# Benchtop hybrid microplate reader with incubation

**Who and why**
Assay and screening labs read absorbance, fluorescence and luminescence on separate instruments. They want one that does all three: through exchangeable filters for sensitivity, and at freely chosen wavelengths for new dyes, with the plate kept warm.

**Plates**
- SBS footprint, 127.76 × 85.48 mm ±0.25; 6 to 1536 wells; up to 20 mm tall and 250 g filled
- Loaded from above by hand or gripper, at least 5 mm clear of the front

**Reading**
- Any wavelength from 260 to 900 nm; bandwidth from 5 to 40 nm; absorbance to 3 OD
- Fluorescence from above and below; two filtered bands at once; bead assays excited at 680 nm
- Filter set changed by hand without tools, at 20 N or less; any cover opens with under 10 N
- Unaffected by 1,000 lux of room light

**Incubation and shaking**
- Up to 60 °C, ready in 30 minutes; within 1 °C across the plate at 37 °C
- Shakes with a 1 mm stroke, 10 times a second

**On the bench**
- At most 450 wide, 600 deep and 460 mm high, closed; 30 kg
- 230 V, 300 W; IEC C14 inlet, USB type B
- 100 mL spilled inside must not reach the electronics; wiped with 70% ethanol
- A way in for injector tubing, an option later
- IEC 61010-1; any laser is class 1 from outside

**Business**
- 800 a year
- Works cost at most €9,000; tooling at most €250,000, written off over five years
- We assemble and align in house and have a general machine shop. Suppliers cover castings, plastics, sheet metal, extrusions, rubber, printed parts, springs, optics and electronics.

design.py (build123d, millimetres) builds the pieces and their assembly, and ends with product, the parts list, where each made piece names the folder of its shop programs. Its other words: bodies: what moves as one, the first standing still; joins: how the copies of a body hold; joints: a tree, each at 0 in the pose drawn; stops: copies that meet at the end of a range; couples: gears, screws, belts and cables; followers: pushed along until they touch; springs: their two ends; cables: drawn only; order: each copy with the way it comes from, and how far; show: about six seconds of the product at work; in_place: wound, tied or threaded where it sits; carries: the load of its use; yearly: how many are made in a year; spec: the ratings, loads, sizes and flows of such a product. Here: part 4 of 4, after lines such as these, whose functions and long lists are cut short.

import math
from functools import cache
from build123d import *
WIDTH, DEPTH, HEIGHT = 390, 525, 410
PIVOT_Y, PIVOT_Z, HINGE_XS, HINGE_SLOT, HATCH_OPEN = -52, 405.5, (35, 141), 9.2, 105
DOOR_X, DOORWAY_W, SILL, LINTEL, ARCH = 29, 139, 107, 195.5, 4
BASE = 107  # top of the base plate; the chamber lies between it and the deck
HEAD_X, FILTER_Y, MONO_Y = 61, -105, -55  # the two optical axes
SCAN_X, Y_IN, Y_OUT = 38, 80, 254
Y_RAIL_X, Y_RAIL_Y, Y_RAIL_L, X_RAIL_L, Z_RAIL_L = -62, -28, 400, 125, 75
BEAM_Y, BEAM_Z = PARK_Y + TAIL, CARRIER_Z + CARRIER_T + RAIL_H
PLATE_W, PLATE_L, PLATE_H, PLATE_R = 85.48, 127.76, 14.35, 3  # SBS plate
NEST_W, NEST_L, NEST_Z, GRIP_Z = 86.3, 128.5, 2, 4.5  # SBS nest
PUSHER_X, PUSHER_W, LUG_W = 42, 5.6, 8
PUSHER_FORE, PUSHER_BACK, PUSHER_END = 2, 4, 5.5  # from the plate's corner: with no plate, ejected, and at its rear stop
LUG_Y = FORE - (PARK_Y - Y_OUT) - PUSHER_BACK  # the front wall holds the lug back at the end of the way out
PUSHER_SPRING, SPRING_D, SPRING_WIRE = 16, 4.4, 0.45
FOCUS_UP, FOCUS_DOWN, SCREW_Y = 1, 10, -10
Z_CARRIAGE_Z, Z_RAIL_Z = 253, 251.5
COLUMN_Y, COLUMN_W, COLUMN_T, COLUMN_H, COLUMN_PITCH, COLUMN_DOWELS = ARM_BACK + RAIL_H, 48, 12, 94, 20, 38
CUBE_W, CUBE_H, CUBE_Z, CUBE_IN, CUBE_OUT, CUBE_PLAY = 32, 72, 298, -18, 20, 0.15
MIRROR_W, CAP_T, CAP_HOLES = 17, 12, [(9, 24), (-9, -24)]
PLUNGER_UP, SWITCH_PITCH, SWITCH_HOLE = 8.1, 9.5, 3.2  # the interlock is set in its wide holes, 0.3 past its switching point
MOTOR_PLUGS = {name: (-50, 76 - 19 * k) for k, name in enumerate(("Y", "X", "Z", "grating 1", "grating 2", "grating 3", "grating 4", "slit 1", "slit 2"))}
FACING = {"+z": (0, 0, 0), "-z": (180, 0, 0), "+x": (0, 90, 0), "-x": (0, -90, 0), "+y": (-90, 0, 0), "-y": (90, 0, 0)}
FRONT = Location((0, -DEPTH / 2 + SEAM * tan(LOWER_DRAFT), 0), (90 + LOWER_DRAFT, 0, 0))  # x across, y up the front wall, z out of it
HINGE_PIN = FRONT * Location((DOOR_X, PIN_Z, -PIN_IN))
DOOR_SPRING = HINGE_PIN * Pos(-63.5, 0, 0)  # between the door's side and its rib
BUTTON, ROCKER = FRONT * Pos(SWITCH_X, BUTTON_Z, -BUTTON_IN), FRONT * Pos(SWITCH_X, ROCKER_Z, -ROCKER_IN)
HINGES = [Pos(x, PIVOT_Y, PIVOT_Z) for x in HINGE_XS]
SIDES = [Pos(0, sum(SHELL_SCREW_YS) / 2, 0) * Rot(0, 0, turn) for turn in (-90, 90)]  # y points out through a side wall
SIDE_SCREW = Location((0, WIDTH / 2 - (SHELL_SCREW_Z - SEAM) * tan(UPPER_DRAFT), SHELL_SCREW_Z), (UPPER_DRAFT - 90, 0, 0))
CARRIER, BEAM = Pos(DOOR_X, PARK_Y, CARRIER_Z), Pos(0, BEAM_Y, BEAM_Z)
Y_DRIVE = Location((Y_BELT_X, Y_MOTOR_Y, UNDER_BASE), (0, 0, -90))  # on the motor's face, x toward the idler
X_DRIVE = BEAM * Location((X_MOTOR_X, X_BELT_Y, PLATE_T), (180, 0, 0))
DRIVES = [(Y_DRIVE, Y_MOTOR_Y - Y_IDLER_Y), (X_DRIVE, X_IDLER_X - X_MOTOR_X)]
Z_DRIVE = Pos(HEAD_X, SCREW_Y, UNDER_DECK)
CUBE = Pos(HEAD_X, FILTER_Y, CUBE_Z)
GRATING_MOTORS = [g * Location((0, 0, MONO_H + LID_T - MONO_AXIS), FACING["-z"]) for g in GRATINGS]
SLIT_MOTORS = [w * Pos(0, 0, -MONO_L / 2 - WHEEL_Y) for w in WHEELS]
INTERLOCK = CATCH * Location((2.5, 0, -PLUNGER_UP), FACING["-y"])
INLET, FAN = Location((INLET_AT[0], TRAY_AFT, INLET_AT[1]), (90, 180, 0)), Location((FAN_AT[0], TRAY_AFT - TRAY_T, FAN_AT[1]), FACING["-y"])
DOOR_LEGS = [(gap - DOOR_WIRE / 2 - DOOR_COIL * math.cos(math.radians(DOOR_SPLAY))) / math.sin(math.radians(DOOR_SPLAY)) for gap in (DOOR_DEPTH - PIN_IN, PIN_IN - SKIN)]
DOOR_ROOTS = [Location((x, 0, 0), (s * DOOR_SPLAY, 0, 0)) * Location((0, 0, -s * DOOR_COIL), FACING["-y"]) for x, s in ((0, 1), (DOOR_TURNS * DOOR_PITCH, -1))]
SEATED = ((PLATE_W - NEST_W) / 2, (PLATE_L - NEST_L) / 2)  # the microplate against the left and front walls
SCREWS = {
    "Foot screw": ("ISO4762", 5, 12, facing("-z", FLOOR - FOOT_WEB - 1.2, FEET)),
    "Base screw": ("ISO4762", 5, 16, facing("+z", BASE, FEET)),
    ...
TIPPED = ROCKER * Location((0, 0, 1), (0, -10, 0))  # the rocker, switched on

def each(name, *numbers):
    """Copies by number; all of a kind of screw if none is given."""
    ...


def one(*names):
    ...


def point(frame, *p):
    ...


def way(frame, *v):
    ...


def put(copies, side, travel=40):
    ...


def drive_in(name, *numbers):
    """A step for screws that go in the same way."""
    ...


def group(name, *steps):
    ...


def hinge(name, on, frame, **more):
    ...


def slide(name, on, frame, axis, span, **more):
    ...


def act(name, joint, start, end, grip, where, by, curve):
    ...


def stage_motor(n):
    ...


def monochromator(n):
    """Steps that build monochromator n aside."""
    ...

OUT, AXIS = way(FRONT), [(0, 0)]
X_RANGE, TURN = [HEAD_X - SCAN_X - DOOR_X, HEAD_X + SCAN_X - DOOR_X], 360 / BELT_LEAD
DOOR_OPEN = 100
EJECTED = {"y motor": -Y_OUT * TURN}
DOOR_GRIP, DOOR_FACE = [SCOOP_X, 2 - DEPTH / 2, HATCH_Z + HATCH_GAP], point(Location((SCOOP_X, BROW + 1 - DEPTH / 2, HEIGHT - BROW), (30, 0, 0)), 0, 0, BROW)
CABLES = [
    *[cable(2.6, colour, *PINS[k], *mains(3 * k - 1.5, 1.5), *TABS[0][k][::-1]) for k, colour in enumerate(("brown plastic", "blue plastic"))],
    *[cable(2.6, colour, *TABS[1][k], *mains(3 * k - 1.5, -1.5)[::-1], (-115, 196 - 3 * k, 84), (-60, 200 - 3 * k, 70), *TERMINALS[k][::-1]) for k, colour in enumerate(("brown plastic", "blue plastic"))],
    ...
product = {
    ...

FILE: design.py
    "joins": [
        ["Fascia-1", "Lower shell-1", "glue"], ["Hinge pin-1", "Fascia-1", "press"], ["Power switch-1", "Fascia-1", "snap"], ["Mains inlet-1", "Tray-1", "snap"], ["Flag pin-1", "Focus arm-1", "press"],
        ["Catch magnet-1", "Catch bracket-1", "glue"], ["Light seal-1", "Front wall-1", "glue"], ["Cube magnet-1", "Filter cube-1", "glue"], ["Cube magnet-2", "Cube holder-1", "glue"],
        *[[insert, "Upper shell-1", "press"] for insert in each("Insert", 1, 2)],  # knurled, and set with heat
        *[[part, "Tray-1", "press"] for part in each("Board standoff", *range(1, 7)) + each("Earth stud", 1, 2)],
        ["Wiper-3", "Cube holder-1", "glue"], ["Wiper-4", "Base plate-1", "glue"], ["Wiper-5", "Base plate-1", "glue"], ["Lead grommet-1", "Base plate-1", "snap"],
        *[[*one(a, b), "glue"] for a, b in (("Door seal", "Fascia"), ("Door magnet", "Plate door"), ("Port gasket", "Port cover"), ("Cube gasket", "Cube cap"), ("Splash guard", "Power supply"))],
        *[[f"Dowel-{n}", f"{name}-1", "press"] for n, name in enumerate(("Left wall", "Right wall") * 2 + ("Focus column",) * 2 + ("Cube holder",) * 2, 1)],
        *[[f"{a}-{n}", b, how] for n in range(1, 5) for a, b, how in (
            ("Clinch nut", f"Shell rail-{(n + 1) // 2}", "press"), ("Stop pin", "Base plate-1" if n < 3 else "Beam-1", "press"), ("Heater foil", f"Heated plate-{(n + 1) // 2}", "glue"),
            ("Zone sensor", f"Heater foil-{n}", "glue"), ("Grating", f"Grating mount-{n}", "glue"),
            ("Slit seal", f"Monochromator housing-{(n + 1) // 2}", "glue"), ("Corner seal", "Front wall-1" if n < 3 else "Rear wall-1", "glue"))],
        *[[f"{a}-{n}", b, "glue"] for n in (1, 2) for a, b in (
            ("Lens", f"Objective-{n}"), ("Drum lens", f"Bottom head-{n}"), ("Window", f"Bottom head-{n}"), ("Wiper", "Deck-1"), ("Insulation", f"Heater foil-{2 * n}"), ("Slit wheel", f"Wheel hub-{n}"),
            ("Yellow filter", f"Slit wheel-{n}"), ("Red filter", f"Slit wheel-{n}"), ("Fold mirror", f"Slit wall-{n}"), ("Dichroic mirror", "Filter cube-1"))],
        *[[f"{a}-{n}", b, "glue"] for n in (1, 2, 3) for a, b in (("Bandpass filter", "Filter cube-1"), ("Filter seal", f"Bandpass filter-{n}"))],
    ],
    "joints": [
        hinge("y motor", "frame", Y_DRIVE, range=[-Y_OUT * TURN, Y_IN * TURN]), hinge("y idler", "frame", Y_DRIVE * Pos(DRIVES[0][1], 0, 0)),
        slide("y", "frame", Pos(Y_RAIL_X, BEAM_Y, BASE + 5), [0, -1, 0], [-Y_IN, Y_OUT]),
        hinge("x motor", "y", X_DRIVE, range=[-x * TURN for x in X_RANGE[::-1]]), hinge("x idler", "y", X_DRIVE * Pos(DRIVES[1][1], 0, 0)),
        slide("x", "y", Pos(DOOR_X, BEAM_Y, BEAM_Z - 5), [1, 0, 0], X_RANGE),
        slide("pusher", "x", CARRIER * Pos(PUSHER_X, LUG_Y, NEST_Z + 2.4), [0, 1, 0], [0, PUSHER_END]),  # with no plate it goes on by PUSHER_FORE, to the carrier
        slide("microplate", "x", CARRIER, [0, 0, 1], [0, 20], comes_out=True, after=EJECTED, holds_by="hand"),  # it lies loose in the nest, held by its weight and the pusher
        hinge("focus motor", "frame", Z_DRIVE, range=[-180 * FOCUS_UP, 180 * FOCUS_DOWN]),
        slide("focus", "frame", Pos(HEAD_X, COLUMN_Y - 5, Z_CARRIAGE_Z), [0, 0, -1], [-FOCUS_UP, FOCUS_DOWN]),
        *[hinge(name, "frame", motor) for name, motor in zip(list(MOTOR_PLUGS)[3:], GRATING_MOTORS + SLIT_MOTORS)],
        hinge("access door", "frame", HINGES[0] * Rot(*FACING["-x"]), range=[0, HATCH_OPEN], holds_by=["Hinge shell leaf-1", "Hinge door leaf-1"]),
        slide("cube", "frame", CUBE, [1, 0, 0], [0, 60], comes_out=True, after={"access door": HATCH_OPEN}, holds_by=["Cube magnet-1", "Cube magnet-2"]),
        hinge("plate door", "frame", HINGE_PIN * Rot(*FACING["+x"]), range=[0, DOOR_OPEN]),
        slide("interlock", "frame", INTERLOCK * Pos(-2.5, PLUNGER_UP, 3.2), [0, 0, 1], [7.9 - PLUNGER_UP, 8.9 - PLUNGER_UP]),
        slide("button", "frame", BUTTON, way(BUTTON, 0, 0, -1), [0, 2.5]),
        hinge("rocker", "frame", ROCKER * Location((0, 0, 1), FACING["+y"]), range=[0, 20]),
        hinge("fan", "frame", FAN),
    ],
    "stops": [{"joint": joint, "at": value, "between": one(a, b) if "-" not in b else [f"{a}-1", b]} for joint, value, a, b in (
        ("y", Y_OUT, "Y carriage", "Stop pin-1"), ("y", -Y_IN, "Y carriage", "Stop pin-2"), ("x", X_RANGE[0], "X carriage", "Stop pin-3"), ("x", X_RANGE[1], "X carriage", "Stop pin-4"),
        ("pusher", 0, "Pusher", "Microplate"), ("microplate", 0, "Microplate", "Carrier"), ("pusher", PUSHER_END, "Pusher", "Carrier"), ("focus", -FOCUS_UP, "Focus arm", "Cube holder"), ("focus", FOCUS_DOWN, "Focus arm", "Z motor screw"),
        ("access door", 0, "Striker", "Catch bracket"), ("cube", 0, "Filter cube", "Cube holder"),
        ("access door", HATCH_OPEN, "Hinge door leaf", "Hinge shell leaf"),
        ("plate door", 0, "Plate door", "Fascia"), ("plate door", DOOR_OPEN, "Plate door", "Fascia"))],
    "couples": [
        {"follows": "y", "drive": "y motor", "ratio": -1 / TURN, "between": ["Belt clamp-1", "Pulley-1"], "belt": "Y belt-1"},
        {"follows": "y idler", "drive": "y motor", "between": ["Idler-1", "Pulley-1"], "belt": "Y belt-1"},
        {"follows": "x", "drive": "x motor", "ratio": -1 / TURN, "between": ["Belt clamp-2", "Pulley-2"], "belt": "X belt-1"},
        {"follows": "x idler", "drive": "x motor", "between": ["Idler-2", "Pulley-2"], "belt": "X belt-1"},
        {"follows": "focus", "drive": "focus motor", "ratio": 2 / 360, "between": ["Lead nut-1", "Lead screw-1"]},
    ],
    "followers": [
        {"joint": "plate door", "between": ["Plate door-1", "Carrier-1"], "toward": -1},
        {"joint": "pusher", "between": ["Pusher-1", "Front wall-1"], "toward": -1},
        {"joint": "interlock", "between": ["Interlock plunger-1", "Striker-1"], "toward": 1},
    ],
    "springs": [
        {"copy": "Pusher spring-1", "from": ["pusher", point(CARRIER, PUSHER_X, LUG_Y + LUG_W, NEST_Z + 2.2)], "to": ["x", point(CARRIER, PUSHER_X, LUG_Y + LUG_W + PUSHER_SPRING, NEST_Z + 2.2)]},
        {"copy": "Door spring-1", **{end: [body, point(DOOR_SPRING * root, 0, 0, leg)] for end, body, root, leg in zip(("from", "to"), ("frame", "plate door"), DOOR_ROOTS, DOOR_LEGS)}},
    ],
    "cables": CABLES,
    "order": [
        {"put": one("Lower shell")},
        group("plate door", {"put": one("Plate door")}, put(one("Door magnet"), way(FRONT, 0, 0, -1))),
        group("fascia", {"put": one("Fascia")}, put(one("Door seal"), OUT), put(one("Door spring"), OUT), put(each("Hinge spacer", 1, 2), OUT), put(["@plate door"], OUT), put(one("Hinge pin"), "+x", 150),
              put(one("Button body", "Button", "Button lamp"), OUT, 45), put(one("Button nut"), way(FRONT, 0, 0, -1)), put(one("Power switch", "Rocker", "Rocker lamp"), OUT)),
        {"put": ["@fascia"], "path": [way(FRONT, 0, 0, -12), [0, 10, 200]]},
        group("electronics", {"put": one("Tray")}, put(each("Board standoff", *range(1, 7)) + each("Earth stud", 1, 2), "-z"),
              put(each("Toothed washer", 1, 2), "+z"), put(each("Earth tag", 1, 2), "+z"), put(["Earth tag-3"], "+z"), put(each("Earth nut", 1, 2), "+z"),
              put(one("Mains inlet"), "+y"), put(one("Fan", "Fan rotor"), "+z", 70), drive_in("Fan screw"), put(one("Power supply"), "+z", 70), drive_in("Supply screw"), put(one("Splash guard"), "+z", 70),
              put(one("Main board"), "+z", 70), drive_in("Board screw")),
        stage_motor(1), stage_motor(2),
        group("carrier", {"put": one("Carrier")}, put(one("Pusher"), "+z"), put(one("Pusher spring"), "+z"), put(one("Pusher cover"), "+z"), drive_in("Cover screw"), put(one("Belt anchor"), "+z"), drive_in("Anchor screw"),
              put(["Belt clamp-2"], "+y"), drive_in("Clamp screw", 3, 4)),  # tightened once the belt's ends lie under it
        group("beam", {"put": one("Beam")}, put(one("X rail"), "-z"), drive_in("X rail screw"), put(one("X carriage"), "-x", 60), put(each("Stop pin", 3, 4), "-z"), put(["@motor 2"], "+z"),
              put(each("Motor washer", 5, 6, 7, 8), "-z"), drive_in("X motor screw"), put(one("Cable post"), "+z"), drive_in("Post screw"), put(["Ribbon clamp-2"], "-x"), drive_in("Ribbon screw", 3, 4),
              put(["Idler stud-2", "Idler-2"], "-z"), put(["@carrier"], "-z"), drive_in("Carrier screw"), {"put": one("X belt"), "in_place": "wound"}),
        group("saddle", {"put": one("Saddle")}, put(["Home sensor-2"], "+x"), drive_in("Sensor screw", 3, 4)),
        *[group(f"heater {n}", {"put": each("Heated plate", n)}, put(each("Heater foil", 2 * n - 1, 2 * n), side), put(each("Zone sensor", 2 * n - 1, 2 * n) + each("Thermal cut-out", n), side),
                drive_in("Cut-out screw", 2 * n - 1, 2 * n), put(each("Insulation", n), side)) for n, side in ((1, "-z"), (2, "+z"))],
        group("left wall", {"put": one("Left wall")}, put(["Dowel-1"], "-z"), put(["Dowel-3"], "+z"), put(["Home sensor-1", "Ribbon clamp-1"], "+x"), drive_in("Sensor screw", 1, 2), drive_in("Ribbon screw", 1, 2)),
        group("right wall", {"put": one("Right wall")}, put(["Dowel-2"], "-z"), put(["Dowel-4"], "+z")),
        group("front wall", {"put": one("Front wall")}, put(["Corner seal-1"], "-x"), put(["Corner seal-2"], "+x"), put(one("Light seal"), "-y"), put(one("Door sensor"), "+y"), put(["Sensor nut-1"], "+y")),
        group("rear wall", {"put": one("Rear wall")}, put(["Corner seal-3"], "-x"), put(["Corner seal-4"], "+x")),
        group("chamber", {"put": one("Base plate")}, put(one("Grommet", "Lead grommet"), "+z"), put(each("Cable clip", 1, 2, 3) + one("Drain nipple"), "-z"), drive_in("Clip screw"),
              put(each("Leg", 1, 2, 3, 4), "-z"), drive_in("Base screw"), put(each("Tray standoff", 1, 2, 3, 4), "-z"),
              put(["Toothed washer-3"], "-z"), put(["Earth tag-4"], "-z"), drive_in("Earth screw"),
              put(each("Bottom head", 1, 2), "-z"), put(each("Drum lens", 1, 2), "+z"), put(each("Window", 1, 2) + each("Wiper", 4, 5), "+z"), put(one("Amplifier board"), "-z"), drive_in("Bottom head screw"),
              put(["Fibre ferrule-4"], "-z"), put(each("Short standoff", 1, 2, 3, 4), "+z"), put(["@heater 1"], "+z"), drive_in("Heater screw", 1, 2, 3, 4),
              put(one("Y rail"), "+z"), drive_in("Y rail screw"), put(one("Y carriage"), "+y", 150), put(each("Stop pin", 1, 2), "+z"), put(["@motor 1"], "-z"), put(each("Motor washer", 1, 2, 3, 4), "+z"), drive_in("Y motor screw"),
              put(["Idler stud-1", "Idler-1"], "+z"), put(["@saddle"], "+z"), {"put": one("Y belt"), "in_place": "wound"}, put(["Belt clamp-1"], "+z"), drive_in("Clamp screw", 1, 2),
              {"put": ["@beam"], "path": [[8, 0, 0], [0, 0, 60]]}, drive_in("Saddle screw"), put(["@left wall", "@right wall"], "+z", 110), put(["@rear wall"], "+y"), drive_in("Wall screw", 1, 2, 3, 4, 5, 6, 9, 10), put(one("Microplate"), "+z", 90)),
        group("arm", {"put": one("Focus arm")}, put(each("Objective", 1, 2), "+z", 80), put(each("Lens", 1, 2), "-z"), drive_in("Objective set screw"), put(one("Flag pin"), "+z")),
        group("column", {"put": one("Focus column")}, put(each("Dowel", 5, 6), "-z"), put(one("Z rail"), "-y"), drive_in("Z rail screw"), put(one("Z carriage"), "+z", 80), put(["@arm"], "-y"), put(each("Arm washer", 1, 2, 3, 4), "-y", 10), drive_in("Arm screw"),
              put(["Home sensor-3"], "+z"), drive_in("Sensor screw", 5, 6)),
        group("holder", {"put": one("Cube holder")}, put(["Cube magnet-2"], "+x", 60), put(["Wiper-3", "Dowel-7", "Dowel-8"], "-z"), put(["Photomultiplier-1"], "+z"), put(["Photomultiplier-2", "Fibre collimator-1"], "-y"),
              put(one("Cube sensor"), "-x"), put(["Sensor nut-2"], "-x")),
        group("reference", {"put": one("Reference block")}, put(["Amplifier board-2"], "+y"), drive_in("Amplifier screw"), put(["Fibre ferrule-5"], "-y")),
        group("catch", {"put": one("Catch bracket")}, put(one("Catch magnet"), "+z"), put(one("Interlock switch", "Interlock plunger"), "-y"), drive_in("Interlock screw"),
              put(each("Interlock washer", 1, 2), "+y"), put(each("Interlock nut", 1, 2), "+y")),
        *[group(f"rail {n}", {"put": each("Shell rail", n)}, put(each("Clinch nut", 2 * n - 1, 2 * n), way(SIDES[n - 1] * SIDE_SCREW, 0, 0, -1), 8)) for n in (1, 2)],
        *[step for n in (1, 2) for step in monochromator(n)],
        group("deck", {"put": one("Deck")}, put(one("Focus motor", "Lead screw"), "-z", 110), drive_in("Z motor screw"), put(["@column"], "+z", 150), put(one("Lead nut"), "+z", 100), drive_in("Nut screw"),
              put(["@holder"], "+z", 60), put(each("Wiper", 1, 2), "-z", 70), put(["Fibre collimator-2"], "+z"), put(["@monochromator 1", "@monochromator 2"], "+z"), put(each("Fibre ferrule", 1, 2, 3) + ["Photomultiplier-3"], "-y", 10),
              drive_in("Optics screw"), put(["@rail 1", "@rail 2", "@catch"], "+z"), put(each("Bracket screw", *range(1, 7)), "+z", 130), drive_in("Bracket screw", 7, 8),
              put(each("Long standoff", 1, 2, 3, 4), "-z"), put(["@heater 2"], "-z"), drive_in("Heater screw", 5, 6, 7, 8)),
        group("chassis", {"put": ["@chamber"]}, put(["@deck"], "+z", 80), put(["@front wall"], "-y"), drive_in("Wall screw", 7, 8), drive_in("Deck screw"),
              put(each("Flash lamp", 1, 2) + one("Laser", "Fibre switch", "Blanking plug", "Shipping lock") + ["@reference"], "+z"),
              drive_in("Source screw"), drive_in("Reference screw"), put(["@electronics"], "-z", 90), drive_in("Tray screw")),  # every lead is plugged into the board before the tray goes up
        put(["@chassis"], "+z", 220), put(each("Foot", 1, 2, 3, 4), "-z"), put(each("Foot washer", 1, 2, 3, 4), "-z"), drive_in("Foot screw"),
        group("cap", {"put": one("Cube cap")}, put(one("Cube gasket"), "-x")),
        group("cube", {"put": one("Filter cube")}, put(each("Dichroic mirror", 1, 2), "+x"), put(each("Bandpass filter", 1, 2), "-y"), put(["Bandpass filter-3"], "+z"), put(["Cube magnet-1"], "-x"),
              put(each("Filter seal", 1, 2), "-y"), put(["Filter seal-3"], "+z"), put(["@cap"], "+x"), drive_in("Cap screw")),
        put(["@cube"], "+x", 60),
        group("door", {"put": one("Access door")}, put(one("Striker"), "-z"), drive_in("Striker screw")),
        group("hood", {"put": one("Upper shell")}, put(each("Insert", 1, 2), "+z"), put(one("Port gasket"), "+z"), put(one("Port cover"), "+z"), put(each("Thumb screw", 1, 2), "+z"), put(["@door"], "+z", 170),
              put(each("Hinge shell leaf", 1, 2) + each("Hinge door leaf", 1, 2), "-z", 200), drive_in("Hinge screw")),
        put(["@hood"], "+z", 220), *[step for ns in ((1, 2), (3, 4)) for step in (put(each("Shell washer", *ns), way(SCREWS["Shell screw"][3][ns[0]])), drive_in("Shell screw", *ns))],
    ],
    "carries": [{"on": one("Carrier"), "newtons": 3}],
    "spec": {
        "size": [WIDTH, DEPTH, HEIGHT], "grams": 23000, "volts": 230, "watts": 250, "hot": {f"Heater foil-{n}": 70 for n in range(1, 5)},
        "mates": [["Carrier-1", "SBS nest"], ["Microplate-1", "SBS plate"], ["Microplate-1", "wells 96"]],
        "wetted": one("Microplate"), "meets": ["water"], "range_c": [18, 70],
        "work": [{"drive": "y motor", "by": "motor", "out": "y", "travel": Y_IN + Y_OUT, "newtons": 12, "rated": 260}, {"drive": "x motor", "by": "motor", "out": "x", "travel": 2 * SCAN_X, "newtons": 5, "rated": 260},
                 {"drive": "focus motor", "by": "motor", "out": "focus", "travel": FOCUS_UP + FOCUS_DOWN, "newtons": 5, "rated": 260}],
        "acts": [
            act("switch on", "rocker", 20, 0, "Rocker-1", point(TIPPED, -5.5, 0, 2.27), ["snap action of the bought switch"], [[20, 1], [11, 5], [8, -1], [0, 3]]),
            act("door open", "access door", 0, HATCH_OPEN, "Access door-1", DOOR_GRIP, [one("Hinge shell leaf", "Hinge door leaf"), "Catch magnet-1"], [[0, 7], [1, 4.3], [60, 4], [HATCH_OPEN, 3]]),
            act("cube out", "cube", 0, 60, "Cube cap-1", point(CUBE, CUBE_OUT + CAP_T + 11, 0, 0), ["Cube magnet-1", "Cube magnet-2", one("Filter cube", "Cube holder")], [[0, 14], [2, 5], [6, 3], [36, 3], [40, 0.8], [60, 0.6]]),
            act("door close", "access door", HATCH_OPEN, 0, "Access door-1", DOOR_FACE, [one("Hinge shell leaf", "Hinge door leaf")], [[HATCH_OPEN, 4], [60, 2.5], [2, 2.5], [0, -1]]),
            act("key press", "button", 0, 2.5, "Button-1", point(BUTTON, 4, 0, 6), ["return spring of the bought button"], [[0, 1.5], [2, 3.5], [2.5, 5]]),
            act("plate in nest", "microplate", 20, 0, "Microplate-1", point(CARRIER, SEATED[0] + PLATE_W / 2 - 1.8, 0, NEST_Z + 9), [one("Microplate", "Carrier")], [[20, -0.5], [1, -0.5], [0, 1]]),
        ],
    },
    "show": [
        {"light": True, "move": {"button": 2.5}, "seconds": 0.2},
        {"move": {"button": 0, "y motor": -Y_OUT * TURN}, "seconds": 1.4},
        {"move": {"y motor": -25 * TURN}, "seconds": 1.1},
        {"move": {"x motor": -60 * TURN, "focus motor": 1080, "grating 1": 9, "grating 2": -9, "slit 1": 60}, "seconds": 0.8},
        {"move": {"x motor": 0, "focus motor": 0, "access door": HATCH_OPEN}, "seconds": 1},
        {"move": {"cube": 55}, "seconds": 0.6},
        {"move": {"cube": 0}, "seconds": 0.5},
        {"move": {"access door": 0, "y motor": 0}, "seconds": 1},
    ],
}
